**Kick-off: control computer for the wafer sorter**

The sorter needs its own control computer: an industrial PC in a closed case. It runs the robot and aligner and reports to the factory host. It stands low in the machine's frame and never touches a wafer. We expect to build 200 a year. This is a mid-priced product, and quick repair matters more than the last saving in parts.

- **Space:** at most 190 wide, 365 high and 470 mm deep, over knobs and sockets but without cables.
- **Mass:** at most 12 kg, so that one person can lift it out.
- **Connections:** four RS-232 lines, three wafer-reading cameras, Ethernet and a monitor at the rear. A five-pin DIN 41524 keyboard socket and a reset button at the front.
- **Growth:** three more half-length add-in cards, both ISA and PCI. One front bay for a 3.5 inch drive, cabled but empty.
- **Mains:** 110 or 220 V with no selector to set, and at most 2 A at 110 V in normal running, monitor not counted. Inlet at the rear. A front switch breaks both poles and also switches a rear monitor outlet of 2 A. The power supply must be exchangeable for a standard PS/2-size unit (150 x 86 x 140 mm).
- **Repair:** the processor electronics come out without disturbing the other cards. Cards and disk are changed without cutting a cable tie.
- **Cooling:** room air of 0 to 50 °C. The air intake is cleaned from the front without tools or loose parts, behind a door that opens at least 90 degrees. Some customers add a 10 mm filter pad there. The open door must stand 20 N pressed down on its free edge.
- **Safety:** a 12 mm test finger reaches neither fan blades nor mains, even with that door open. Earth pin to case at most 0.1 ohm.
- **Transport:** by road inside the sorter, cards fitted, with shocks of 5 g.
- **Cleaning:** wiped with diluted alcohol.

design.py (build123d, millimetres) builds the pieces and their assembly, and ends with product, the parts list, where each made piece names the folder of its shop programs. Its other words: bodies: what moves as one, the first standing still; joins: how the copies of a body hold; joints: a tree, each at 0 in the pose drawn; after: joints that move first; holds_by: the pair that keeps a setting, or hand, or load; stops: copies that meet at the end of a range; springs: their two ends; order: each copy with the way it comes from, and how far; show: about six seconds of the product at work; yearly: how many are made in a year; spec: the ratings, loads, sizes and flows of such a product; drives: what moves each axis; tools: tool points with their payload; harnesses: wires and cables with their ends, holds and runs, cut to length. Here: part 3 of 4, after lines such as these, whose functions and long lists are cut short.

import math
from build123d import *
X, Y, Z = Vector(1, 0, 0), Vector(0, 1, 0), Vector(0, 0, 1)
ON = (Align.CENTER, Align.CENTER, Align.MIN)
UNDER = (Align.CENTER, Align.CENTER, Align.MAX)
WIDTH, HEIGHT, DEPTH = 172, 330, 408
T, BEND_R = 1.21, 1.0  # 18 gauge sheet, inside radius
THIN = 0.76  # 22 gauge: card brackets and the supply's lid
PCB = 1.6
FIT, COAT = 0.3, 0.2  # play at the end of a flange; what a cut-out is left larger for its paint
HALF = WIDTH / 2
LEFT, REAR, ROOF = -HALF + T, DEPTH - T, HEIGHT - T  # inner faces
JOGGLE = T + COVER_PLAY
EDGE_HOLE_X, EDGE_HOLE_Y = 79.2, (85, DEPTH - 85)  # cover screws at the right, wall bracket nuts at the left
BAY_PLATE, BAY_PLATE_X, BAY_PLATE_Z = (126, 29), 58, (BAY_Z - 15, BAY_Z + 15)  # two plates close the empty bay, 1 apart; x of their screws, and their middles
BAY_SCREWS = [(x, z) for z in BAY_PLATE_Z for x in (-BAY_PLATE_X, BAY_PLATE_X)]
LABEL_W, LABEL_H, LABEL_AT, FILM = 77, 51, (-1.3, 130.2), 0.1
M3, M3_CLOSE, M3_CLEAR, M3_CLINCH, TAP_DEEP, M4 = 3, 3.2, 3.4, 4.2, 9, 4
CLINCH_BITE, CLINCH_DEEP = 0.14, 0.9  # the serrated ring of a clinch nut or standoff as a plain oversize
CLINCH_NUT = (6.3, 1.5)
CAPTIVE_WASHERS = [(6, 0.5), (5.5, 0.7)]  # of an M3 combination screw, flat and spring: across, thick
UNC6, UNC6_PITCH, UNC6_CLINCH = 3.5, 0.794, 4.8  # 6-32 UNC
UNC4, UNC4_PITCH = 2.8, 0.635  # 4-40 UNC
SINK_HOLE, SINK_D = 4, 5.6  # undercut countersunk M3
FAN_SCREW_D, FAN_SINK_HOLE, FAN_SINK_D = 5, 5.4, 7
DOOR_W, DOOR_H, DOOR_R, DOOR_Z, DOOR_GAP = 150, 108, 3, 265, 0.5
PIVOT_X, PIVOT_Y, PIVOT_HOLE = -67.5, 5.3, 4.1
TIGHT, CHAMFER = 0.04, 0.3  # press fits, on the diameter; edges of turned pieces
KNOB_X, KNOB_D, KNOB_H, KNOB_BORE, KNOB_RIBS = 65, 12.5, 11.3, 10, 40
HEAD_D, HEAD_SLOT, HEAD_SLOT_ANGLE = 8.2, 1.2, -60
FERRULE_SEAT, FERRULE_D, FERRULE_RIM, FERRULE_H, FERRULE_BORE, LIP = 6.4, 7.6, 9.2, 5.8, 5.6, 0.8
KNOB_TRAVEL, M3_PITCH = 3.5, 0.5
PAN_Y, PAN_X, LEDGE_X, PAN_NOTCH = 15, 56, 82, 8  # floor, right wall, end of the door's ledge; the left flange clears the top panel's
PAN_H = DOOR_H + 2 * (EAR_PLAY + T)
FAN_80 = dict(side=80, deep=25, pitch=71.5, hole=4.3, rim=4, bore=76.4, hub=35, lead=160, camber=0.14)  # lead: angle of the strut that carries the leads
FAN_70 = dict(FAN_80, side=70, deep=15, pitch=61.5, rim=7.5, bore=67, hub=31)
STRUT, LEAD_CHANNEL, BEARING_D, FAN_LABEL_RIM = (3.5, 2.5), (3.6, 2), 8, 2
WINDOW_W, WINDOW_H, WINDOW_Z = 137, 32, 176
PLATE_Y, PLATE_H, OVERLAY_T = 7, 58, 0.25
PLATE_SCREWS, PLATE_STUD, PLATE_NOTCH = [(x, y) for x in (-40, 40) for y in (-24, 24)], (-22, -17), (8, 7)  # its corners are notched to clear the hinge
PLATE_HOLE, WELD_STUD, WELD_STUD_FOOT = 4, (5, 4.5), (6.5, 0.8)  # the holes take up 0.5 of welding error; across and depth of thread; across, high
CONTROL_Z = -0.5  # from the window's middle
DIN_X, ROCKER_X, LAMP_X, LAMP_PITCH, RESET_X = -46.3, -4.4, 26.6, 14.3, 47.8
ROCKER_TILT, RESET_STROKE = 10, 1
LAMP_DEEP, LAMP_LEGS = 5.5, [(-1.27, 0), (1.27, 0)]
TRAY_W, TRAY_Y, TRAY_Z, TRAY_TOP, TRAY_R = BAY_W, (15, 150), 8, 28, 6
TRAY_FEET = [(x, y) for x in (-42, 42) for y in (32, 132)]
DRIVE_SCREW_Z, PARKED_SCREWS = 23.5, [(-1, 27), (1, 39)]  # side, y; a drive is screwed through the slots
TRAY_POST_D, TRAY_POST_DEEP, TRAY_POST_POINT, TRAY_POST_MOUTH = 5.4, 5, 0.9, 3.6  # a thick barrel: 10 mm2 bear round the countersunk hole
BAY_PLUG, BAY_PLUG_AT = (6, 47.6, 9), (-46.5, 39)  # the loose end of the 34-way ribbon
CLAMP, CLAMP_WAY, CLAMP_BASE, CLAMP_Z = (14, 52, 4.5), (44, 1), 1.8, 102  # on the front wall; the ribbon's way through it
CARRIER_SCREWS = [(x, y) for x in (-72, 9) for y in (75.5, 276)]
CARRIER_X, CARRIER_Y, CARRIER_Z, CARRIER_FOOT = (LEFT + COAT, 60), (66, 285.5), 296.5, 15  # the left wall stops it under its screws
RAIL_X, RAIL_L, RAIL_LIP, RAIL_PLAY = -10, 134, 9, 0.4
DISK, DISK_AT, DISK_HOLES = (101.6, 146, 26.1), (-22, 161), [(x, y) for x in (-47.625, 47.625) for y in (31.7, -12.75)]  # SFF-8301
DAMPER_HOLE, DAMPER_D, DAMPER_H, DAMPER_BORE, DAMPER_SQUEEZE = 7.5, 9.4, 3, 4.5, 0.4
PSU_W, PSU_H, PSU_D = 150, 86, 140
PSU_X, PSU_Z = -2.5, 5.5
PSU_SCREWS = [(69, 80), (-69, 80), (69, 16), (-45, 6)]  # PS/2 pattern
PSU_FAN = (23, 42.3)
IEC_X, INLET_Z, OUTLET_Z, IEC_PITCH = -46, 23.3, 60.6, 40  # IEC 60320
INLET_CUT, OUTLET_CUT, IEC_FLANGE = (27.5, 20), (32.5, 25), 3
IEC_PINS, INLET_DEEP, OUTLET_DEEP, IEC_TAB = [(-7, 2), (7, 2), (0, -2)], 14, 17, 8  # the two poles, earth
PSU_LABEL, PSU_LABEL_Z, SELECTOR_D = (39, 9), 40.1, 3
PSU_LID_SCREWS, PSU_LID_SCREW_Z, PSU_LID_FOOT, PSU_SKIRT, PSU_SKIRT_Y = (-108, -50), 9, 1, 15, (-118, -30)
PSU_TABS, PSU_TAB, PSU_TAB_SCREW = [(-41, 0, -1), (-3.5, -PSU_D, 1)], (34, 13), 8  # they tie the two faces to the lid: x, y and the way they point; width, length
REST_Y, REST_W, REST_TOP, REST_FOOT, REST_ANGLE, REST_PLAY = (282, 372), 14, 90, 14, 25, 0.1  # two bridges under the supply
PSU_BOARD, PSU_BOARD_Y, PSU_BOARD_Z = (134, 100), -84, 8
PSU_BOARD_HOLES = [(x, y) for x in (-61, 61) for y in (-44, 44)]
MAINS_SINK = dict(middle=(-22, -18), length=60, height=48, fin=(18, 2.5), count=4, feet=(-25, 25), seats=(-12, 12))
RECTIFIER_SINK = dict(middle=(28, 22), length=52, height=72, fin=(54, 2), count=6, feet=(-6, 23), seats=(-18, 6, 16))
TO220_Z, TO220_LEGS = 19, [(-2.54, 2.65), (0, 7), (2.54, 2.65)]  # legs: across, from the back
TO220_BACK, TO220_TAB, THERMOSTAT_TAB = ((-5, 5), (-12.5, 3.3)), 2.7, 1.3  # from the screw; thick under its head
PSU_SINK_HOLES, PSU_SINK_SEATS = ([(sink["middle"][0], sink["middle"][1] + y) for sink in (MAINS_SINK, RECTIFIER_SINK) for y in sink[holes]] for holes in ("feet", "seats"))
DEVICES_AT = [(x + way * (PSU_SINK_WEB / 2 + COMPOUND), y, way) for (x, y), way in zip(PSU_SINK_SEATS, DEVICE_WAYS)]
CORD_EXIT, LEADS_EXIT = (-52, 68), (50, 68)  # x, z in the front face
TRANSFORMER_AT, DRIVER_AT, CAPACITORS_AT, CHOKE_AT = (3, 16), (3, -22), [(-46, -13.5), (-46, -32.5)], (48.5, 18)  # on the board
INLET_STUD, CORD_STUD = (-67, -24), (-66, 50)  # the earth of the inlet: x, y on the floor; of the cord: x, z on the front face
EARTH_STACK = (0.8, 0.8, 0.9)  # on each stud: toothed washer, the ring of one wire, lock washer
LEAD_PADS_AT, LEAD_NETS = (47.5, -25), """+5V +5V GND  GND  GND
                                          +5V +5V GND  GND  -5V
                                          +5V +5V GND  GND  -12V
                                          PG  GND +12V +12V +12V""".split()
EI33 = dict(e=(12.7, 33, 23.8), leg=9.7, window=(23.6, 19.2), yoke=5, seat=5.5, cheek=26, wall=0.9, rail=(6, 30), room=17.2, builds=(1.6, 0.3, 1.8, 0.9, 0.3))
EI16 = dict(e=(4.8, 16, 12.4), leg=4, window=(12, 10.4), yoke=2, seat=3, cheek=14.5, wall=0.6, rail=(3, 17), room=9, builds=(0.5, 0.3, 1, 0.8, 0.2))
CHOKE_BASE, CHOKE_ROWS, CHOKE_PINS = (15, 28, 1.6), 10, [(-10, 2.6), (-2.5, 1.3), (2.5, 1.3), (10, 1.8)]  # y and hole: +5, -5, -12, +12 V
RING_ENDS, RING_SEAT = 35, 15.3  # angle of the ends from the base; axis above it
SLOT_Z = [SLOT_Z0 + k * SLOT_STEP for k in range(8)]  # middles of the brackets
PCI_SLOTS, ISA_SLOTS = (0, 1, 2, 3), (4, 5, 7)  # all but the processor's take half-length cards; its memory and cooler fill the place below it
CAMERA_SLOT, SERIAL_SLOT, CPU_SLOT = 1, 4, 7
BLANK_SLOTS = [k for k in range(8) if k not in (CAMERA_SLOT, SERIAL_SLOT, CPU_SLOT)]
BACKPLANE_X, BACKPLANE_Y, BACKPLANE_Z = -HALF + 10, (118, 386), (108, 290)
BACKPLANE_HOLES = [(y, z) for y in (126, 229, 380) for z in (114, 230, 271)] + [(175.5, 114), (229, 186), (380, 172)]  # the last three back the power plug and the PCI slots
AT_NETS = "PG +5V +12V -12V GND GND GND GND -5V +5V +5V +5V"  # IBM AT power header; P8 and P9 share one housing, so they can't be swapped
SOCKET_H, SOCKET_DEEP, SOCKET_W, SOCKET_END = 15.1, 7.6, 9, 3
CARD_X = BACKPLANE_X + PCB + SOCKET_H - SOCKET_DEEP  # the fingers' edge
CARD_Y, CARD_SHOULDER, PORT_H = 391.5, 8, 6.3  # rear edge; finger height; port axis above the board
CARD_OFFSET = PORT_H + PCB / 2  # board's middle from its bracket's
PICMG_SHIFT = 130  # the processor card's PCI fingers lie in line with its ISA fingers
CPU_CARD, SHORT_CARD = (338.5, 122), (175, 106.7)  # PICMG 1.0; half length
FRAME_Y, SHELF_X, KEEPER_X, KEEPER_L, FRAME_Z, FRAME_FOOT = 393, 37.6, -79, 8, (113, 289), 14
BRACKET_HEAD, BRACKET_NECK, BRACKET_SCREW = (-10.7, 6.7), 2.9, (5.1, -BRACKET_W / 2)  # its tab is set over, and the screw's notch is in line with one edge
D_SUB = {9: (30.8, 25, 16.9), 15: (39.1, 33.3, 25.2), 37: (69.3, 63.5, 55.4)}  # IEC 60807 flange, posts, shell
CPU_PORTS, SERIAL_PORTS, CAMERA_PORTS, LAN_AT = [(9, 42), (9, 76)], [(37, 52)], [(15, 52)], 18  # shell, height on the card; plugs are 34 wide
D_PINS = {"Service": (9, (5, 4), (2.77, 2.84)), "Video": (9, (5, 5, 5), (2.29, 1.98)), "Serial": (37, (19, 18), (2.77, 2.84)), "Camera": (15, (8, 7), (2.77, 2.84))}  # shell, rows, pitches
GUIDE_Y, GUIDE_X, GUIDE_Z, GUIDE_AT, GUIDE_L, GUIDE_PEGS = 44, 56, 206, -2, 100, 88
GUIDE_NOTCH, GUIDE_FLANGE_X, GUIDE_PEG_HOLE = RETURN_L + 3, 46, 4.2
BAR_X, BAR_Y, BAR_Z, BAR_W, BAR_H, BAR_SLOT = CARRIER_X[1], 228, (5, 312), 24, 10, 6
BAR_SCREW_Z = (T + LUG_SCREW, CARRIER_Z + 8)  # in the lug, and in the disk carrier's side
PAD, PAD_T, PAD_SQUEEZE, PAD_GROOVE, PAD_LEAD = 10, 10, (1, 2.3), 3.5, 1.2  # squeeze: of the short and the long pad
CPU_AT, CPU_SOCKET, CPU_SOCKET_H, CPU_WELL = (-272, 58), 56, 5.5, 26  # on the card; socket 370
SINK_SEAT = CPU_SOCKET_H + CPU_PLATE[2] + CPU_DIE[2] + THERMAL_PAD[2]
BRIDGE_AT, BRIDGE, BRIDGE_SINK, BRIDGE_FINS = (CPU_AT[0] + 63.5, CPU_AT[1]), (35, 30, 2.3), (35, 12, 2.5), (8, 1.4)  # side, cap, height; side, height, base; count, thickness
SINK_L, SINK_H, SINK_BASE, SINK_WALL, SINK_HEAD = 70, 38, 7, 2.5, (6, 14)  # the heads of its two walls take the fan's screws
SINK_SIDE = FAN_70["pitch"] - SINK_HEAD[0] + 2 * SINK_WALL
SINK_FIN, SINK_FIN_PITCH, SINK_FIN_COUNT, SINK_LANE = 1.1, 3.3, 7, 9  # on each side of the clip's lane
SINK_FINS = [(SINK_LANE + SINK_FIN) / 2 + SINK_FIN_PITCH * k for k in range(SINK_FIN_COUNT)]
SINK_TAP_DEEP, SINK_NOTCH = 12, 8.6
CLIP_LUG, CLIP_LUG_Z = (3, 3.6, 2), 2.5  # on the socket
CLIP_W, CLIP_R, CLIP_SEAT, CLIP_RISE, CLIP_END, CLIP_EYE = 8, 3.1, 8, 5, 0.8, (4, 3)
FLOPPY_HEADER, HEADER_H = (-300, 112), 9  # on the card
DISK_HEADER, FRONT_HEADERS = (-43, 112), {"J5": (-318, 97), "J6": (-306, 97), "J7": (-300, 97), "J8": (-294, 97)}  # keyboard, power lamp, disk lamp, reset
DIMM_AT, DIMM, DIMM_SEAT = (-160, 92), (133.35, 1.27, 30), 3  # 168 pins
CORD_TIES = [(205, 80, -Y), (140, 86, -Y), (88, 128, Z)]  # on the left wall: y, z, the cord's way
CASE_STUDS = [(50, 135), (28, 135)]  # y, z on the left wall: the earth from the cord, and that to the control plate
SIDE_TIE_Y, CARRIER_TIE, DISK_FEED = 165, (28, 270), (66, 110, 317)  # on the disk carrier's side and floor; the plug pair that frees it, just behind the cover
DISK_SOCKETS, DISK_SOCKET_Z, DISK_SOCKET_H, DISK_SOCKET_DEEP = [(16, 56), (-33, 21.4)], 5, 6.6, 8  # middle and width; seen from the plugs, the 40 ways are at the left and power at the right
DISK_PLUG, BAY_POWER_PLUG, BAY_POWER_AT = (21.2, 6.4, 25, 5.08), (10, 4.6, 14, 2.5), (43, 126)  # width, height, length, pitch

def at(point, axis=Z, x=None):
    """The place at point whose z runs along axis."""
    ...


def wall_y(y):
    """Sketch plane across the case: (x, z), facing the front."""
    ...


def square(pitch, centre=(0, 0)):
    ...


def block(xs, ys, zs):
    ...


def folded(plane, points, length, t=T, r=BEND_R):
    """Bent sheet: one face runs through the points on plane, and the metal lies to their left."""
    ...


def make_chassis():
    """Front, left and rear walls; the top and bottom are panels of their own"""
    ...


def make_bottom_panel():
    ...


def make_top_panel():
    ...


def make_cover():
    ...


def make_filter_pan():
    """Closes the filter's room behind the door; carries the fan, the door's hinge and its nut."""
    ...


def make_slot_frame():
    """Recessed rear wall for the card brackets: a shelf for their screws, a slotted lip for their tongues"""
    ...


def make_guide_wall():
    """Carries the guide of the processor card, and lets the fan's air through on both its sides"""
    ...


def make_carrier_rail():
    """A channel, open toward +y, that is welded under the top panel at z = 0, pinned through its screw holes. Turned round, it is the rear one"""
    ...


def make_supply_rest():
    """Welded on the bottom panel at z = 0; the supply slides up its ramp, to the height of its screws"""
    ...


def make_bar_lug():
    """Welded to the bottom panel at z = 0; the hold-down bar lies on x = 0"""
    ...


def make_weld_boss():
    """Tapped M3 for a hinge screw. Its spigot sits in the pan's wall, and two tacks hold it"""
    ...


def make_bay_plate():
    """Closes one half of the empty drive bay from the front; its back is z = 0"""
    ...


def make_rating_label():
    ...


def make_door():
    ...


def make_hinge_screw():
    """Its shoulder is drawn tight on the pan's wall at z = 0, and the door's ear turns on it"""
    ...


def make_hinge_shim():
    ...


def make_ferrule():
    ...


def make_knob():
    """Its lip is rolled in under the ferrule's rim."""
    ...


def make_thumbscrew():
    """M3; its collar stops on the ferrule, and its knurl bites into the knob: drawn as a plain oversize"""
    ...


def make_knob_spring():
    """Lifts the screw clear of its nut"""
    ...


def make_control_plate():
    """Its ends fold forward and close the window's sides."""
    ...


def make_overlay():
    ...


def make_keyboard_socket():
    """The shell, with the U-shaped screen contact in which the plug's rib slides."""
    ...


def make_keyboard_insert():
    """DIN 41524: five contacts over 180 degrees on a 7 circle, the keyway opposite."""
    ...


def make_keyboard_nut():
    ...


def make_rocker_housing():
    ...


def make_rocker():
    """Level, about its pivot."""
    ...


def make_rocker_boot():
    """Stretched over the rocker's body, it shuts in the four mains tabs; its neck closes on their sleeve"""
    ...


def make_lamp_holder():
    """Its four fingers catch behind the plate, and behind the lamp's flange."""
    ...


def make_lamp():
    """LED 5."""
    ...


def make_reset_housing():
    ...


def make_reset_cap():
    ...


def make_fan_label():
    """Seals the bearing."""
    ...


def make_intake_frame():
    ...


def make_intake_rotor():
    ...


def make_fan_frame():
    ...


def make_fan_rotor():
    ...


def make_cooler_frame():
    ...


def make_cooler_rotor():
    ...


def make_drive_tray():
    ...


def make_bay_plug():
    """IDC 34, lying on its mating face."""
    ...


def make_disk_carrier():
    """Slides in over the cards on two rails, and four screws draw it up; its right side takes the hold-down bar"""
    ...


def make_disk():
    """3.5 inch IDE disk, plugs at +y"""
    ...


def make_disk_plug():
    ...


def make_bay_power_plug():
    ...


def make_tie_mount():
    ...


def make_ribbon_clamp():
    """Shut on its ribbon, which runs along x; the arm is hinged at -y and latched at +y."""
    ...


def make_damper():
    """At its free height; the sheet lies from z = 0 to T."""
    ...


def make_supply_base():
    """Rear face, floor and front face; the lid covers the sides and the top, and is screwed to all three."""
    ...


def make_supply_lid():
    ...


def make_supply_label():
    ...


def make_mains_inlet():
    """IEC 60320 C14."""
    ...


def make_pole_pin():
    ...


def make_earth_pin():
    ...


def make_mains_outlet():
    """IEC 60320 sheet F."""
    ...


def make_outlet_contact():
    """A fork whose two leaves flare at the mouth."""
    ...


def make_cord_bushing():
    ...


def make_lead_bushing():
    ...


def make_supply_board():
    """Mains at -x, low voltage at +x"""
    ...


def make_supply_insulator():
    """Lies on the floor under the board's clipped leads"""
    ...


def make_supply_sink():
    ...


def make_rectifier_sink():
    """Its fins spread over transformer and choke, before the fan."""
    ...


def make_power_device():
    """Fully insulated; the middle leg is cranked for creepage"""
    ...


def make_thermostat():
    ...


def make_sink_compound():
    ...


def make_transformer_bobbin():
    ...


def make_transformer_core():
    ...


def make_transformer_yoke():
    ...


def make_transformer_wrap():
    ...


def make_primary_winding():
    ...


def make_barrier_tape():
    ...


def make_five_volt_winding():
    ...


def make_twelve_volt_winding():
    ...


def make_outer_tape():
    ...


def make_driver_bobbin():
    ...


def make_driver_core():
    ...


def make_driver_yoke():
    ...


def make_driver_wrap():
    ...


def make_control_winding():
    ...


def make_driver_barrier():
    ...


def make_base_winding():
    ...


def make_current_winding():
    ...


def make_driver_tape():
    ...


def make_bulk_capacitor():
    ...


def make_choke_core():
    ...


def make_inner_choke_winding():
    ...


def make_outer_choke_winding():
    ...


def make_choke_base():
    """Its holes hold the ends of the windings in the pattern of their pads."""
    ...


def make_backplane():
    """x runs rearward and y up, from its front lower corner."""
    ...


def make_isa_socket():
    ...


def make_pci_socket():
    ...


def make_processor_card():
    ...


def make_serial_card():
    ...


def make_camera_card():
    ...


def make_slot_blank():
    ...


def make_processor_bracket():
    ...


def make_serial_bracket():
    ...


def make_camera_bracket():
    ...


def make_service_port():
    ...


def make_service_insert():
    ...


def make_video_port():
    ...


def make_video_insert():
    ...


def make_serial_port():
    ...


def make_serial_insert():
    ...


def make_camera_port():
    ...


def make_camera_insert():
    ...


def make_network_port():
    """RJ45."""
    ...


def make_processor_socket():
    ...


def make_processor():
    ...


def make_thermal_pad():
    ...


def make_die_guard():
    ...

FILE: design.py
def make_processor_sink():
    """Extruded along x, with a lane for the clip, whose legs pass through two notches in the base."""
    with BuildPart() as sink:
        with BuildSketch(Plane.YZ):
            Rectangle(SINK_SIDE, SINK_BASE, align=(Align.CENTER, Align.MIN))
            with Locations(*[(side * y, 0) for y in SINK_FINS for side in (-1, 1)]):
                Rectangle(SINK_FIN, SINK_H, align=(Align.CENTER, Align.MIN))
            with GridLocations(SINK_SIDE - SINK_WALL, 0, 2, 1):
                Rectangle(SINK_WALL, SINK_H, align=(Align.CENTER, Align.MIN))
            with Locations((0, SINK_H)), GridLocations(FAN_70["pitch"], 0, 2, 1):
                Rectangle(*SINK_HEAD, align=(Align.CENTER, Align.MAX))
        extrude(amount=SINK_L / 2, both=True)
        with BuildSketch():
            with GridLocations(SINK_L, 0, 2, 1):
                SlotCenterToCenter(SINK_L - CPU_SOCKET, SINK_NOTCH)
        extrude(amount=SINK_BASE, mode=Mode.SUBTRACT)
        with Locations(*[(x, y, SINK_H) for x, y in square(FAN_70["pitch"])]):
            Hole(M3 / 2, SINK_TAP_DEEP)
    return sink.part


def make_sink_clip():
    """As fitted: it bears on the sink's base and hooks under the socket's lugs. Its two middle bends are made CLIP_FREE further."""
    seat, x = SINK_SEAT + SINK_BASE, CPU_SOCKET / 2 + FIT
    half = [(CLIP_SEAT / 2, seat), (x, seat + CLIP_RISE), (x, CLIP_END)]
    with BuildPart() as clip:
        add(folded(wall_y(CLIP_W / 2), [(-x, z) for x, z in half[::-1]] + half, CLIP_W, THIN, CLIP_R))
        with Locations((0, 0, CLIP_LUG_Z)):
            Box(2 * CPU_SOCKET, *CLIP_EYE, align=ON, mode=Mode.SUBTRACT)
    return clip.part


def make_host_bridge():
    side, cap, height = BRIDGE
    with BuildPart() as chip:
        Box(side, side, height / 2, align=ON)
        Box(cap, cap, height, align=ON)
        chamfer(chip.edges().filter_by(Axis.Z).group_by(Axis.Z)[-1], 2)
    return chip.part


def make_bridge_sink():
    """Extruded along x, the way the air goes."""
    (side, height, base), (count, thick) = BRIDGE_SINK, BRIDGE_FINS
    with BuildPart() as sink:
        with BuildSketch(Plane.YZ):
            Rectangle(side, base, align=(Align.CENTER, Align.MIN))
            with GridLocations((side - thick) / (count - 1), 0, count, 1):
                Rectangle(thick, height, align=(Align.CENTER, Align.MIN))
        extrude(amount=side / 2, both=True)
    return sink.part


def make_memory_socket():
    with BuildPart() as socket:
        Box(DIMM[0] + 8, 7, 6.5, align=ON)
        with GridLocations(DIMM[0] + 3, 0, 2, 1):  # latches
            Box(7, 5, 20, align=ON)
        with Locations((0, 0, DIMM_SEAT)):
            Box(DIMM[0], DIMM[1] - TIGHT, DIMM[2], align=ON, mode=Mode.SUBTRACT)  # the contacts grip the module
    return socket.part


def make_memory_module():
    with BuildPart() as module:
        Box(*DIMM, align=ON)
        with Locations((0, 0, 6)), GridLocations(15, 0, 8, 1):
            Box(10.2, DIMM[1] + 2.2, 22.2, align=ON)
    return module.part


def make_card_guide():
    """Stands on z = 0, its groove along x, two snap pegs below."""
    with BuildPart() as guide:
        Box(GUIDE_L, 6.5, 12.5, align=ON)
        with Locations((0, 0, 1.8)):
            Box(GUIDE_L, 2, 12, align=ON, mode=Mode.SUBTRACT)
        with GridLocations(GUIDE_PEGS, 0, 2, 1):
            Cylinder(GUIDE_PEG_HOLE / 2 - 0.05, T, align=UNDER)
            with Locations((0, 0, -T)):
                Cone(1.6, 2.5, 1.4, align=UNDER)
    return guide.part


def make_hold_down_bar():
    """A channel whose back lies on x = 0; its slots let the pads find the cards."""
    with BuildPart() as bar:
        add(folded(Plane.XY.offset(BAR_Z[0]), [(BAR_H, BAR_W / 2), (0, BAR_W / 2), (0, -BAR_W / 2), (BAR_H, -BAR_W / 2)], BAR_Z[1] - BAR_Z[0]))
        with BuildSketch(Plane.YZ):
            with Locations(*[(0, z) for z in BAR_SCREW_Z]):
                SlotOverall(BAR_SLOT, M3_CLEAR, rotation=90)
        extrude(amount=T, mode=Mode.SUBTRACT)
    return bar.part


def pad(card_height, squeeze):
    """At its free length. It presses its card into the socket; the groove steadies the card's edge."""
    length = BAR_X - CARD_X - card_height + squeeze + PAD_GROOVE
    with BuildPart() as rubber:
        with BuildSketch(Plane.XZ) as outline:
            Rectangle(length, PAD, align=(Align.MAX, Align.CENTER))
            with Locations((-length, 0)):
                Rectangle(2 * PAD_GROOVE, PCB, mode=Mode.SUBTRACT)
            chamfer(outline.vertices().group_by(Axis.X)[0], PAD_LEAD)
        extrude(amount=PAD_T / 2, both=True)
    return rubber.part


def make_short_pad():
    return pad(CPU_CARD[1], PAD_SQUEEZE[0])


def make_long_pad():
    return pad(SHORT_CARD[1], PAD_SQUEEZE[1])


# ======== Standard fasteners
def cross_recess(top, size):
    with BuildPart() as recess:
        with Locations((0, 0, top)):
            Box(size, size / 4, size / 2, align=UNDER)
            Box(size / 4, size, size / 2, align=UNDER)
            Cone(size / 6, size / 2, size / 2, align=UNDER, mode=Mode.INTERSECT)
    return recess.part


def pan_screw(d, length, head, high):
    with BuildPart() as screw:
        Cylinder(head / 2, high, align=ON)
        fillet(screw.edges().sort_by(Axis.Z)[-1], high / 2)
        Cylinder(d / 2, length, align=UNDER)
        chamfer(screw.edges().sort_by(Axis.Z)[0], 0.35)
        add(cross_recess(high, 3), mode=Mode.SUBTRACT)
    return screw.part


def sunk_screw(d, length, head):
    """The head is undercut, for thin sheet."""
    with BuildPart() as screw:
        Cone(head / 2 - 1, head / 2, 1, align=UNDER)
        Cylinder(d / 2, length, align=UNDER)
        chamfer(screw.edges().sort_by(Axis.Z)[0], 0.35)
        add(cross_recess(0, 0.55 * head), mode=Mode.SUBTRACT)
    return screw.part


def make_pan_screw():
    return pan_screw(M3, 6, 5.6, 2.4)


def below_washers(length):
    return length - sum(thick for _, thick in CAPTIVE_WASHERS)


def combination_screw(length):
    """An M3 pan head with a captive spring washer on a flat one, which bears on z = 0."""
    with BuildPart() as screw:
        z = 0
        for across, thick in CAPTIVE_WASHERS:
            with Locations((0, 0, z)):
                Cylinder(across / 2, thick, align=ON)
            z += thick
        with Locations((0, 0, z)):
            add(pan_screw(M3, length, 5.6, 2.4))
    return screw.part


def make_plate_screw():
    return combination_screw(6)


def make_board_screw():
    return combination_screw(8)


def make_device_screw():
    return combination_screw(10)


def make_cooler_screw():
    return combination_screw(25)


def make_intake_screw():
    return pan_screw(FAN_SCREW_D, 10, FAN_SINK_D, 1.6)


def make_case_screw():
    return sunk_screw(M3, 6, SINK_D)


def make_tray_screw():
    return sunk_screw(M3, 5, SINK_D)


def make_socket_screw():
    return sunk_screw(M3, 8, SINK_D)


def make_fan_screw():
    return sunk_screw(FAN_SCREW_D, 10, FAN_SINK_D)


def hexagon_screw(d):
    with BuildPart() as screw:
        with BuildSketch():
            RegularPolygon(3.1, 6, major_radius=False)
        extrude(amount=3)
        Cone(5.9, 2.9, 3, align=ON, mode=Mode.INTERSECT)
        Cylinder(4, 0.7, align=ON)
        Cylinder(d / 2, 6, align=UNDER)
        add(cross_recess(3, 4), mode=Mode.SUBTRACT)
    return screw.part


def make_flange_screw():
    return hexagon_screw(UNC6)


def make_metric_flange_screw():
    return hexagon_screw(M3)


def make_shoulder_screw():
    with BuildPart() as screw:
        add(pan_screw(UNC6, 2 * DAMPER_H + T + 4, 9, 1.8))
        Cylinder(DAMPER_BORE / 2, 2 * DAMPER_H + T, align=UNDER)
    return screw.part


def make_jack_post():
    with BuildPart() as post:
        with BuildSketch():
            RegularPolygon(2.38, 6, major_radius=False, rotation=30)
        extrude(amount=4.8)
        Cylinder(UNC4 / 2, 5, align=UNDER)
        with Locations((0, 0, 4.8)):
            Hole(UNC4 / 2, 4)
    return post.part


def clinch_nut(d, shank, body, high):
    with BuildPart() as nut:
        Cylinder(body / 2, high, align=ON)
        Cylinder((shank + CLINCH_BITE) / 2, CLINCH_DEEP, align=UNDER)
        Hole(d / 2)
    return nut.part


def make_clinch_nut():
    return clinch_nut(M3, M3_CLINCH, *CLINCH_NUT)


def make_inch_nut():
    return clinch_nut(UNC6, UNC6_CLINCH, 7.1, 1.8)


def standoff(length):
    with BuildPart() as post:
        Cylinder(M3_CLINCH / 2, length, align=ON)
        Hole(M3 / 2)
    return post.part


def make_standoff():
    return standoff(10)


def make_supply_standoff():
    return standoff(PSU_BOARD_Z)


def make_tray_standoff():
    """Blind; its head is flush with the tray's floor."""
    with BuildPart() as post:
        Cylinder(TRAY_POST_D / 2, TRAY_Z, align=ON)
        Cylinder((TRAY_POST_D + CLINCH_BITE) / 2, CLINCH_DEEP, align=ON)
        with Locations((0, 0, TRAY_Z)):
            CounterSinkHole(M3 / 2, TRAY_POST_MOUTH / 2, TRAY_POST_DEEP, 90)
        with Locations((0, 0, TRAY_Z - TRAY_POST_DEEP)):
            Cone(0, M3 / 2, TRAY_POST_POINT, align=UNDER, mode=Mode.SUBTRACT)
    return post.part


def make_plate_stud():
    """A tapped weld stud, as welded; it leaves no mark on the front."""
    with BuildPart() as stud:
        Cylinder(WELD_STUD[0] / 2, PLATE_Y - T, align=ON)
        Cylinder(WELD_STUD_FOOT[0] / 2, WELD_STUD_FOOT[1], align=ON)
        with Locations((0, 0, PLATE_Y - T)):
            Hole(M3 / 2, WELD_STUD[1])
    return stud.part


def make_earth_stud():
    with BuildPart() as stud:
        Cylinder(M4 / 2, 10, align=ON)
        chamfer(stud.edges().sort_by(Axis.Z)[-1], 0.45)
    return stud.part


def make_earth_washer():
    """DIN 6797 A; its twisted teeth bite through paint and zinc: drawn flat, as high as they stand"""
    with BuildPart() as washer:
        Cylinder(4, EARTH_STACK[0], align=ON)
        Hole(2.15)
        with PolarLocations(4, 8):
            Box(2, 1.2, EARTH_STACK[0], align=ON, mode=Mode.SUBTRACT)
    return washer.part


def make_lock_washer():
    """DIN 127, pressed flat."""
    with BuildPart() as washer:
        Cylinder(3.8, EARTH_STACK[2], align=ON)
        Hole(2.05)
        add(block((0, 4), (-0.2, 0.2), (0, EARTH_STACK[2])), mode=Mode.SUBTRACT)
    return washer.part


def make_earth_nut():
    with BuildPart() as nut:
        with BuildSketch():
            RegularPolygon(3.5, 6, major_radius=False)
            Circle(M4 / 2, mode=Mode.SUBTRACT)
        extrude(amount=3.2)
    return nut.part


# ======== Places
def card_place(slot):
    """ISA cards carry their parts downward, PCI cards upward."""
    way = -1 if slot in ISA_SLOTS else 1
    return at((CARD_X, CARD_Y, SLOT_Z[slot] - way * (PORT_H + PCB)), Z * way, Y * -way)


def card_z(slot):
    return SLOT_Z[slot] + (CARD_OFFSET if slot in ISA_SLOTS else -CARD_OFFSET)


def socket_place(slot, shift=0):
    return at((BACKPLANE_X + PCB, CARD_Y - shift, card_z(slot)), X, -Y)


def bracket_place(slot):
    return Location((SHELF_X, FRAME_Y, SLOT_Z[slot]))


def port_place(slot, height):
    return at((CARD_X + height, FRAME_Y - THIN, SLOT_Z[slot]), Y, X if slot in ISA_SLOTS else -X)


FACES = ((0, -Z), (HEIGHT, Z))  # bottom and top, with their outward ways
HINGES = [at((PIVOT_X, PIVOT_Y, DOOR_Z + side * (PAN_H / 2 - T)), Z * -side) for side in (-1, 1)]  # on the pan's walls, facing each other
THUMB = at((KNOB_X, 0, DOOR_Z), -Y)
PLATE = at((0, PLATE_Y, WINDOW_Z), -Y)
FASCIA = PLATE * Pos(0, 0, OVERLAY_T)

LAMPS = [FASCIA * Pos(LAMP_X, CONTROL_Z + side * LAMP_PITCH / 2) for side in (1, -1)]
ROCKER_PIVOT = FASCIA * Pos(ROCKER_X, CONTROL_Z, 1)
PSU = Location((PSU_X, REAR, PSU_Z))
PSU_TOP = PSU * Pos(0, PSU_BOARD_Y, PSU_BOARD_Z + PCB)  # the upper face of the supply's board
FANS = [at((0, PAN_Y + T, DOOR_Z), Y), PSU * at((PSU_FAN[0], -T, PSU_FAN[1]), -Y)]
IEC_SCREWS = [(IEC_X + side * IEC_PITCH / 2, z) for z in (INLET_Z, OUTLET_Z) for side in (-1, 1)]
DEVICES = [PSU_TOP * at((x, y, TO220_Z), X * way, Y * way) for x, y, way in DEVICES_AT]
CORE, DRIVER_CORE = PSU_TOP * Pos(*TRANSFORMER_AT, EI33["seat"]), PSU_TOP * Pos(*DRIVER_AT, EI16["seat"])
COILS, DRIVER_COILS = CORE * Pos(0, 0, EI33["wall"]), DRIVER_CORE * Pos(0, 0, EI16["wall"])
CHOKE = PSU_TOP * at((*CHOKE_AT, CHOKE_BASE[2] + RING_SEAT), X, Z)
CORD_GRIP, LEADS_GRIP = (PSU * at((x, -PSU_D, z), -Y) for x, z in (CORD_EXIT, LEADS_EXIT))
INLET, OUTLET = (PSU * at((IEC_X, 0, z), Y, -X) for z in (INLET_Z, OUTLET_Z))
EARTHS = [PSU * Pos(*INLET_STUD, T), PSU * at((CORD_STUD[0], T - PSU_D, CORD_STUD[1]), Y, Z), *(at((LEFT, y, z), X, Z) for y, z in CASE_STUDS),
          PLATE * at((*PLATE_STUD, -T), -Z, -X)]  # the wire leaves along x
LID_SCREWS = [*(PSU * at((side * PSU_W / 2, y, PSU_LID_SCREW_Z), X * side) for side in (-1, 1) for y in PSU_LID_SCREWS), *(PSU * Pos(x, y + way * PSU_TAB_SCREW, PSU_H) for x, y, way in PSU_TABS)]
DAMPERS = [(DISK_AT[0] + x, DISK_AT[1] + y) for x, y in DISK_HOLES]
CPU = card_place(CPU_SLOT) * Pos(*CPU_AT, PCB)
SINK = CPU * Pos(0, 0, SINK_SEAT)
COOLER = SINK * Pos(0, 0, SINK_H)
MEMORY = card_place(CPU_SLOT) * Pos(*DIMM_AT, PCB)
FLOPPY, IDE = ((card_place(CPU_SLOT) * Pos(*header, PCB + HEADER_H)).position for header in (FLOPPY_HEADER, DISK_HEADER))
DISK_DATA, DISK_POWER = (at((DISK_AT[0] + x, DISK_AT[1] + DISK[1] / 2 - DISK_SOCKET_DEEP, CARRIER_Z + T + DAMPER_H + DISK_SOCKET_Z), Y, -X) for x, _ in DISK_SOCKETS)
BAY_POWER = at((*BAY_POWER_AT, TRAY_Z + T + BAY_POWER_PLUG[1] / 2), Y, -X)
PORTS = [(slot, *port) for slot, ports in ((CPU_SLOT, CPU_PORTS), (SERIAL_SLOT, SERIAL_PORTS), (CAMERA_SLOT, CAMERA_PORTS)) for port in ports]

if __name__ == "__main__":
    nut, inch_nut, post, boss, board_screw = make_clinch_nut(), make_inch_nut(), make_standoff(), make_weld_boss(), make_board_screw()
    pan_head, case_screw, flange_screw, jack_post = make_pan_screw(), make_case_screw(), make_flange_screw(), make_jack_post()
    intake_screw, fan_screw, socket_screw, cooler_screw, shoulder_screw = make_intake_screw(), make_fan_screw(), make_socket_screw(), make_cooler_screw(), make_shoulder_screw()
    lamp, device, damper = make_lamp(), make_power_device(), make_damper()
    isa_socket, pci_socket, blank, metric_screw = make_isa_socket(), make_pci_socket(), make_slot_blank(), make_metric_flange_screw()
    assembly = Compound(children=[
        Location() * make_chassis(),  # Chassis-1
        Location() * make_bottom_panel(),  # Bottom panel-1
        Location() * make_top_panel(),  # Top panel-1
        Location() * make_filter_pan(),  # Filter pan-1
        Location() * make_slot_frame(),  # Slot frame-1
        Location() * make_guide_wall(),  # Guide wall-1
        Location((BAR_X, BAR_Y, T)) * make_bar_lug(),  # Bar lug-1
        *[at((BAR_X - T, BAR_Y, z), -X) * nut for z in BAR_SCREW_Z],  # Bar nut
        *[hinge * at((0, 0, -T), -Z) * boss for hinge in HINGES],  # Weld boss
        *[at((x, T, WINDOW_Z + z), Y) * make_plate_stud() for x, z in PLATE_SCREWS],  # Plate stud
        *[at((RAIL_X, y, ROOF), Z, way) * make_carrier_rail() for y, way in zip(CARRIER_Y, (X, -X))],  # Carrier rail
        *[Location((PSU_X, y, T)) * make_supply_rest() for y in REST_Y],  # Supply rest
        *[at(Vector(EDGE_HOLE_X, y, z) - way * (JOGGLE + T), -way) * nut for z, way in FACES for y in EDGE_HOLE_Y],  # Cover nut
        *[at(Vector(-EDGE_HOLE_X, y, z) - way * T, -way) * nut for z, way in FACES for y in EDGE_HOLE_Y],  # Mounting nut
        Location() * make_cover(),  # Cover-1
        *[at((EDGE_HOLE_X, y, z), way) * case_screw for z, way in FACES for y in EDGE_HOLE_Y],  # Cover screw
        at((LABEL_AT[0], 0, LABEL_AT[1]), -Y) * make_rating_label(),  # Rating label-1

        Location((0, 0, DOOR_Z)) * make_door(),  # Door-1
        *[place * make_hinge_screw() for place in HINGES],  # Hinge screw
        HINGES[0] * make_hinge_shim(),  # Hinge shim-1
        THUMB * make_ferrule(),  # Ferrule-1
        THUMB * Pos(0, 0, LIP) * make_knob_spring(),  # Knob spring-1
        THUMB * Rot(0, 0, HEAD_SLOT_ANGLE) * make_thumbscrew(),  # Thumbscrew-1
        THUMB * make_knob(),  # Knob-1
        at((KNOB_X, 2 * T, DOOR_Z), Y) * nut,  # Door nut-1

        FANS[0] * make_intake_frame(),  # Intake frame-1
        FANS[0] * make_intake_rotor(),  # Intake rotor-1
        FANS[1] * make_fan_frame(),  # Fan frame-1
        FANS[1] * make_fan_rotor(),  # Fan rotor-1
        *[place * Pos(0, 0, FILM) * make_fan_label() for place in FANS],  # Fan label
        *[at((x, PAN_Y, z), -Y) * intake_screw for x, z in square(FAN_80["pitch"], (0, DOOR_Z))],  # Intake screw

        PLATE * make_control_plate(),  # Control plate-1
        PLATE * make_overlay(),  # Overlay-1
        *[PLATE * at((x, y, -T), -Z) * make_plate_screw() for x, y in PLATE_SCREWS],  # Plate screw
        FASCIA * Pos(DIN_X, CONTROL_Z) * make_keyboard_socket(),  # Keyboard socket-1
        FASCIA * Pos(DIN_X, CONTROL_Z) * make_keyboard_insert(),  # Keyboard insert-1
        PLATE * at((DIN_X, CONTROL_Z, -T), -Z) * make_keyboard_nut(),  # Keyboard nut-1
        FASCIA * Pos(ROCKER_X, CONTROL_Z) * make_rocker_housing(),  # Rocker housing-1
        ROCKER_PIVOT * Rot(0, -ROCKER_TILT, 0) * make_rocker(),  # Rocker-1
        FASCIA * Pos(ROCKER_X, CONTROL_Z) * make_rocker_boot(),  # Rocker boot-1
        *[place * make_lamp_holder() for place in LAMPS],  # Lamp holder
        LAMPS[0] * Pos(0, 0, -LAMP_DEEP) * lamp,  # Power lamp-1
        LAMPS[1] * Pos(0, 0, -LAMP_DEEP) * lamp,  # Disk lamp-1
        FASCIA * Pos(RESET_X, CONTROL_Z) * make_reset_housing(),  # Reset housing-1
        FASCIA * Pos(RESET_X, CONTROL_Z, RESET_STROKE) * make_reset_cap(),  # Reset cap-1

        Location() * make_drive_tray(),  # Drive tray-1
        *[at((x, y, TRAY_Z + T), -Z) * make_tray_standoff() for x, y in TRAY_FEET],  # Tray standoff
        *[at((x, y, 0), -Z) * make_tray_screw() for x, y in TRAY_FEET],  # Tray screw
        *[at((side * (TRAY_W / 2 + T), y, DRIVE_SCREW_Z), X * side) * nut for side, y in PARKED_SCREWS],  # Drive nut
        *[at((side * (TRAY_W / 2 + T + CLINCH_NUT[1]), y, DRIVE_SCREW_Z), X * side) * metric_screw for side, y in PARKED_SCREWS],  # Drive screw
        *[at((x, T, z), Y) * nut for x, z in BAY_SCREWS],  # Bay nut
        *[at((0, 0, z), -Y) * make_bay_plate() for z in BAY_PLATE_Z],  # Bay plate
        *[at((x, -T, z), -Y) * pan_head for x, z in BAY_SCREWS],  # Bay screw
        at((*BAY_PLUG_AT, TRAY_Z + T)) * make_bay_plug(),  # Bay plug-1
        Location() * make_disk_carrier(),  # Disk carrier-1
        *[at((x, y, ROOF - 2 * T), -Z) * nut for x, y in CARRIER_SCREWS],  # Carrier nut
        *[at((x, y, HEIGHT)) * case_screw for x, y in CARRIER_SCREWS],  # Carrier screw
        *[at((x, y, CARRIER_Z)) * damper for x, y in DAMPERS],  # Damper
        at((*DISK_AT, CARRIER_Z + T + DAMPER_H)) * make_disk(),  # Disk-1
        *[at((x, y, CARRIER_Z - DAMPER_H), -Z) * shoulder_screw for x, y in DAMPERS],  # Shoulder screw
        DISK_POWER * make_disk_plug(),  # Disk plug-1
        BAY_POWER * make_bay_power_plug(),  # Bay power plug-1
        *[at((LEFT, y, z), X) * make_tie_mount() for y, z, _ in CORD_TIES],  # Tie mount
        at((0, T, CLAMP_Z), Y) * make_ribbon_clamp(),  # Ribbon clamp-1

        PSU * make_supply_base(),  # Supply base-1
        PSU * make_supply_lid(),  # Supply lid-1
        PSU * at((IEC_X, 0, PSU_LABEL_Z), Y) * make_supply_label(),  # Supply label-1
        *[PSU * at((x, -T, z), -Y) * inch_nut for x, z in PSU_SCREWS],  # Supply nut
        *[PSU * at((x, T, z), Y) * flange_screw for x, z in PSU_SCREWS],  # Supply screw
        *[place * at((0, 0, -THIN - T), -Z) * nut for place in LID_SCREWS],  # Lid nut
        *[place * pan_head for place in LID_SCREWS],  # Lid screw
        *[PSU * at((x, 0, z), Y) * fan_screw for x, z in square(FAN_80["pitch"], PSU_FAN)],  # Fan screw
        INLET * make_mains_inlet(),  # Mains inlet-1
        *[INLET * Pos(pin) * make_pole_pin() for pin in IEC_PINS[:2]],  # Pole pin
        INLET * Pos(IEC_PINS[2]) * make_earth_pin(),  # Earth pin-1
        OUTLET * make_mains_outlet(),  # Mains outlet-1
        *[OUTLET * Pos(pin) * make_outlet_contact() for pin in IEC_PINS],  # Outlet contact
        *[PSU * at((x, -T, z), -Y) * nut for x, z in IEC_SCREWS],  # Socket nut
        *[PSU * at((x, IEC_FLANGE, z), Y) * socket_screw for x, z in IEC_SCREWS],  # Socket screw
        *[place * Pos(0, 0, -T) * make_earth_stud() for place in EARTHS],  # Earth stud
        *[place * make_earth_washer() for place in EARTHS],  # Earth washer
        *[place * Pos(0, 0, sum(EARTH_STACK[:2])) * make_lock_washer() for place in EARTHS],  # Lock washer
        *[place * Pos(0, 0, sum(EARTH_STACK)) * make_earth_nut() for place in EARTHS],  # Earth nut
        CORD_GRIP * make_cord_bushing(),  # Cord bushing-1
        LEADS_GRIP * make_lead_bushing(),  # Lead bushing-1
        *[PSU * Pos(x, PSU_BOARD_Y + y) * make_supply_standoff() for x, y in PSU_BOARD_HOLES],  # Supply standoff
        PSU * Pos(0, PSU_BOARD_Y, T) * make_supply_insulator(),  # Supply insulator-1
        PSU_TOP * Pos(0, 0, -PCB) * make_supply_board(),  # Supply board-1
        *[PSU_TOP * Pos(x, y) * board_screw for x, y in PSU_BOARD_HOLES],  # Board screw
        PSU_TOP * Pos(MAINS_SINK["middle"]) * make_supply_sink(),  # Supply heat sink-1
        PSU_TOP * Pos(RECTIFIER_SINK["middle"]) * make_rectifier_sink(),  # Rectifier heat sink-1
        *[PSU_TOP * at((x, y, -PCB), -Z) * board_screw for x, y in PSU_SINK_HOLES],  # Sink screw
        *[place * device for place in DEVICES[:2]],  # Power transistor
        DEVICES[2] * device,  # Rectifier-1
        DEVICES[3] * device,  # Fast rectifier-1
        DEVICES[4] * make_thermostat(),  # Thermostat-1
        *[place * make_sink_compound() for place in DEVICES],  # Sink compound
        *[place * Pos(0, 0, TO220_TAB) * make_device_screw() for place in DEVICES[:4]],  # Device screw
        DEVICES[4] * Pos(0, 0, THERMOSTAT_TAB) * board_screw,  # Thermostat screw-1
        PSU_TOP * Pos(TRANSFORMER_AT) * make_transformer_bobbin(),  # Transformer bobbin-1
        COILS * make_primary_winding(),  # Primary winding-1
        COILS * make_barrier_tape(),  # Barrier tape-1
        COILS * make_five_volt_winding(),  # Five volt winding-1
        COILS * make_twelve_volt_winding(),  # Twelve volt winding-1
        COILS * make_outer_tape(),  # Outer tape-1
        CORE * make_transformer_core(),  # Transformer core-1
        CORE * make_transformer_yoke(),  # Transformer yoke-1
        CORE * make_transformer_wrap(),  # Transformer wrap-1
        PSU_TOP * Pos(DRIVER_AT) * make_driver_bobbin(),  # Driver bobbin-1
        DRIVER_COILS * make_control_winding(),  # Control winding-1
        DRIVER_COILS * make_driver_barrier(),  # Driver barrier-1
        DRIVER_COILS * make_base_winding(),  # Base winding-1
        DRIVER_COILS * make_current_winding(),  # Current winding-1
        DRIVER_COILS * make_driver_tape(),  # Driver tape-1
        DRIVER_CORE * make_driver_core(),  # Driver core-1
        DRIVER_CORE * make_driver_yoke(),  # Driver yoke-1
        DRIVER_CORE * make_driver_wrap(),  # Driver wrap-1
        *[PSU_TOP * Pos(x, y) * make_bulk_capacitor() for x, y in CAPACITORS_AT],  # Bulk capacitor
        PSU_TOP * Pos(CHOKE_AT) * make_choke_base(),  # Choke base-1
        CHOKE * make_choke_core(),  # Choke core-1
        CHOKE * make_inner_choke_winding(),  # Inner choke winding-1
        CHOKE * make_outer_choke_winding(),  # Outer choke winding-1

        *[at((-HALF, y, z), X) * post for y, z in BACKPLANE_HOLES],  # Backplane standoff
        at((BACKPLANE_X, BACKPLANE_Y[0], BACKPLANE_Z[0]), X) * make_backplane(),  # Backplane-1
        *[at((BACKPLANE_X + PCB, y, z), X) * board_screw for y, z in BACKPLANE_HOLES],  # Backplane screw
        *[socket_place(slot) * isa_socket for slot in ISA_SLOTS],  # ISA socket
        *[place * pci_socket for place in [*map(socket_place, PCI_SLOTS), socket_place(CPU_SLOT, PICMG_SHIFT)]],  # PCI socket
        at((GUIDE_AT, GUIDE_Y + T, card_z(CPU_SLOT)), Y) * make_card_guide(),  # Card guide-1
        *[bracket_place(slot) * at((-T, *BRACKET_SCREW), -X) * nut for slot in range(8)],  # Bracket nut
        *[bracket_place(slot) * at((THIN, *BRACKET_SCREW), X) * metric_screw for slot in range(8)],  # Bracket screw
        *[bracket_place(slot) * blank for slot in BLANK_SLOTS],  # Slot blank

        card_place(CPU_SLOT) * make_processor_card(),  # Processor card-1
        bracket_place(CPU_SLOT) * make_processor_bracket(),  # Processor bracket-1
        port_place(CPU_SLOT, CPU_PORTS[0][1]) * make_service_port(),  # Service port-1
        port_place(CPU_SLOT, CPU_PORTS[0][1]) * make_service_insert(),  # Service insert-1
        port_place(CPU_SLOT, CPU_PORTS[1][1]) * make_video_port(),  # Video port-1
        port_place(CPU_SLOT, CPU_PORTS[1][1]) * make_video_insert(),  # Video insert-1
        port_place(CPU_SLOT, LAN_AT) * make_network_port(),  # Network port-1
        CPU * make_processor_socket(),  # Processor socket-1
        CPU * Pos(0, 0, CPU_SOCKET_H) * make_processor(),  # Processor-1
        SINK * make_thermal_pad(),  # Thermal pad-1
        SINK * make_die_guard(),  # Die guard-1
        SINK * make_processor_sink(),  # Processor heat sink-1
        CPU * make_sink_clip(),  # Sink clip-1
        COOLER * make_cooler_frame(),  # Cooler frame-1
        COOLER * make_cooler_rotor(),  # Cooler rotor-1
        *[COOLER * Pos(x, y, FAN_70["deep"]) * cooler_screw for x, y in square(FAN_70["pitch"])],  # Cooler screw
        card_place(CPU_SLOT) * Pos(*BRIDGE_AT, PCB) * make_host_bridge(),  # Host bridge-1
        card_place(CPU_SLOT) * Pos(*BRIDGE_AT, PCB + BRIDGE[2]) * make_bridge_sink(),  # Bridge heat sink-1
        MEMORY * make_memory_socket(),  # Memory socket-1
        MEMORY * Pos(0, 0, DIMM_SEAT) * make_memory_module(),  # Memory module-1
        card_place(SERIAL_SLOT) * make_serial_card(),  # Serial card-1
        bracket_place(SERIAL_SLOT) * make_serial_bracket(),  # Serial bracket-1
        port_place(SERIAL_SLOT, SERIAL_PORTS[0][1]) * make_serial_port(),  # Serial port-1
        port_place(SERIAL_SLOT, SERIAL_PORTS[0][1]) * make_serial_insert(),  # Serial insert-1
        card_place(CAMERA_SLOT) * make_camera_card(),  # Camera card-1
        bracket_place(CAMERA_SLOT) * make_camera_bracket(),  # Camera bracket-1
        port_place(CAMERA_SLOT, CAMERA_PORTS[0][1]) * make_camera_port(),  # Camera port-1
        port_place(CAMERA_SLOT, CAMERA_PORTS[0][1]) * make_camera_insert(),  # Camera insert-1
        *[port_place(slot, height) * Pos(side * D_SUB[shell][1] / 2, 0, THIN) * jack_post for slot, shell, height in PORTS for side in (-1, 1)],  # Jack post

        Location((BAR_X, BAR_Y, 0)) * make_hold_down_bar(),  # Hold down bar-1
        *[at((BAR_X + T, BAR_Y, z), X) * pan_head for z in BAR_SCREW_Z],  # Bar screw
        Location((BAR_X, BAR_Y, card_z(CPU_SLOT))) * make_short_pad(),  # Short pad-1
        *[Location((BAR_X, BAR_Y, card_z(slot))) * make_long_pad() for slot in (SERIAL_SLOT, CAMERA_SLOT)],  # Long pad
    ])


# ======== Product
def copies(name, *numbers):
    """copies("Pin", 3): Pin-1 to Pin-3; copies("Pin", 2, 3): Pin-2 and Pin-3."""
    first, last = numbers if len(numbers) == 2 else (1, *numbers)
    return [f"{name}-{k}" for k in range(first, last + 1)]


def made(names, material, finish, **more):
    return {name: {"folder": name.lower().replace(" ", "_"), "material": material, "finish": finish, **more} for name in names.split(", ")}


def bought(what, material, finish, grams, **more):
    return {"bought": what, "material": material, "finish": finish, "grams": grams, **more}


def thread(male, d, pitch, start, end):
    return {"male": male, "d": d, "pitch": pitch, "from": list(start), "to": list(end)}


def screw(what, grams, d, pitch, start, end, finish="nickel"):
    return bought(what, "steel", finish, grams, threads=[thread(True, d, pitch, (0, 0, -start), (0, 0, -end))])


def locked_screw(length, grams):
    return screw(f"pan head screw M3 x {length}, cross recess, with captive spring and flat washers", grams, M3, M3_PITCH, 0, below_washers(length))


def port(name, what, grams, colour):
    """The shell and the insulator of one bought D-sub."""
    posts = [side * D_SUB[D_PINS[name][0]][1] / 2 for side in (-1, 1)]
    return {f"{name} port": bought(what, "tinned steel, pbt", "nickel", grams[0], threads=[thread(False, UNC4, UNC4_PITCH, (x, 0, 0), (x, 0, -6)) for x in posts]),
            f"{name} insert": bought(what, "pbt", colour, grams[1])}


def put(what, way=None, travel=30, **more):
    step = {"put": [what] if isinstance(what, str) else what, **more}
    return {**step, "from": list(way), "travel": travel} if way is not None else step


def group(name, *steps):
    return {"group": name, "steps": list(steps)}


def plug_on(board, ref, **more):
    return {"board": f"{board}-1", "ref": ref, **more}


def terminals(on, by, place, deep, names, points):
    """Single ends on the tabs at the back of a panel part."""
    pins = {name: (place * Pos(x, y, -deep)).position for name, (x, y) in zip(names.split(), points) if name != "-"}
    return {"on": on, "by": by, "at": list(sum(pins.values(), Vector()) / len(pins)), "out": list(-place.z_axis.direction), "pins": {name: list(pin) for name, pin in pins.items()}}


def earth_ring(n, **more):
    place = EARTHS[n - 1] * Pos(0, 0, EARTH_STACK[0])
    return {"on": f"Earth stud-{n}", "by": "ring M4", "at": list(place.position), "out": list(place.x_axis.direction), "row": list(place.z_axis.direction), **more}


def drive_plug(on, piece, by, place, size, **more):
    return {"on": on, "drawn": piece, "by": by, "at": list((place * Pos(0, 0, size[2])).position), "out": list(Y), "row": list(X), "pitch": size[3], **more}


def disk_feed(out, mate, **more):
    """One half of the latched plug pair between the supply's leads and the disk carrier's."""
    return {"on": "Disk carrier-1", "by": "Mini-Fit 2x2", "at": list(DISK_FEED), "out": list(out), "row": list(Z), "mates": mate, **more}


def hold(point, along, **by):
    return {"at": list(point), "along": list(along), **by}


def dc_leads():
    """Each lead takes the next free pad of its net on the supply board."""
    pads = {net: iter([k for k, other in enumerate(LEAD_NETS, 1) if other == net]) for net in LEAD_NETS}
    plugs = [("backplane", AT_NETS, "AWG18", 3.5), ("feed", *DISK_WIRES), ("bay", "+5V GND GND +12V", "AWG22", 0.8)]
    return [[net, f"board.{next(pads[net])}", f"{name}.{pin}", f"{size} {LEAD_COLOURS[net]}", min(amps, LEAD_AMPS.get(net, amps))]
            for name, nets, size, amps in plugs for pin, net in enumerate(nets.split(), 1)]


def fan_lead(name, frame, place, fan, plug, way, **holds):
    """A fan's own two leads, from its hub along a strut, where they are glued, and on to a header."""
    strut, run = place * Rot(0, 0, fan["lead"]) * Pos(fan["hub"] / 2 - 1, 0, LEAD_CHANNEL[1] / 2), (fan["side"] - fan["hub"]) / 2 + 2
    start = {"on": frame, "by": "lead", "at": list(strut.position), "out": list(strut.x_axis.direction), "row": list(strut.y_axis.direction), "pitch": 1.3}
    return {"name": name, "after": frame, "ends": {"fan": start, "plug": plug}, "holds": {"rim": hold((strut * Pos(run, 0)).position, start["out"], by="glue", on=frame), **holds},
            "runs": [{"via": ["fan", run, "rim"], "cover": "bonded", "dressed": True}, {"via": ["rim", *way, "plug"], "cover": "twisted"}],
            "wires": [["+12VFAN", "plug.1", "fan.1", "AWG26 red", 0.2], ["GND", "plug.2", "fan.2", "AWG26 black", 0.2]]}


def varnished(*layers):
    return [[outer, inner, "glue"] for inner, outer in zip(layers, layers[1:])]


def joined(names, to, how):
    return [[name, to, how] for name in names]


PAINT, BLACK, FERRITE = "#d3d2c6 paint", "black plastic", "#35363a plastic"
COIL_LAYERS = ["Primary winding-1", "Barrier tape-1", "Five volt winding-1", "Twelve volt winding-1", "Outer tape-1"]
DRIVER_LAYERS = ["Control winding-1", "Driver barrier-1", "Base winding-1", "Current winding-1", "Driver tape-1"]

CHOKE_LAYERS = ["Inner choke winding-1", "Outer choke winding-1"]
FAN_80_NAME, FAN_70_NAME = "axial fan 80 x 80 x 25, 12 V 2 W, 64 m3/h, brushless motor", "axial fan 70 x 70 x 15, 12 V 2 W, 46 m3/h, brushless motor"
INTAKE_NAME = f"{FAN_80_NAME}, intake over the struts"
ROCKER_NAME = "rectangular rocker switch 21 x 24, cut-out 19.2 x 22, 2-pole, 10 A 250 V, 78 A inrush"
RESET_NAME = "square snap-in push button switch 15 x 15, momentary, spring return, 1 A"
DIN_NAME = "DIN 41524 five-pin panel socket, ring nut fixing"
INLET_NAME, OUTLET_NAME = "mains inlet IEC 60320 C14 with raised rim and screw ears, 10 A 250 V", "mains outlet IEC 60320 sheet F with screw ears, 10 A 250 V"
METRIC_SCREW = screw("hexagon flange screw M3 x 6, cross recess", 1.2, M3, M3_PITCH, 0, 6)
CASE_SCREW = screw("countersunk screw M3 x 6, undercut head, cross recess", 0.4, M3, M3_PITCH, 1, 6)
BETWEEN_TABS = [[0, 0, 12], [0, 12, 0], [0, 0, 90]]  # off the supply's standoffs, and out at the top
CARD_WAY = [[SOCKET_DEEP + 0.4, 0, 0], [0, -5.6, 0], [170, 0, 0]]  # out of the socket, ports clear of the frame, away

LEAD_COLOURS = {"+5V": "red", "+12V": "yellow", "-5V": "white", "-12V": "blue", "GND": "black", "PG": "orange"}
LEAD_AMPS = {"+12V": 2, "-5V": 0.5, "-12V": 0.5, "PG": 0.01}
DISK_WIRES = ("+12V GND GND +5V", "AWG18", 0.8)  # nets, size, amps
CORD_CORES = [("L", "inlet", "brown"), ("N", "inlet", "blue"), ("L_SW", "outlet", "black"), ("N_SW", "outlet", "grey")]
MAINS_AMPS, OUTLET_AMPS = 2, 2  # at 110 V
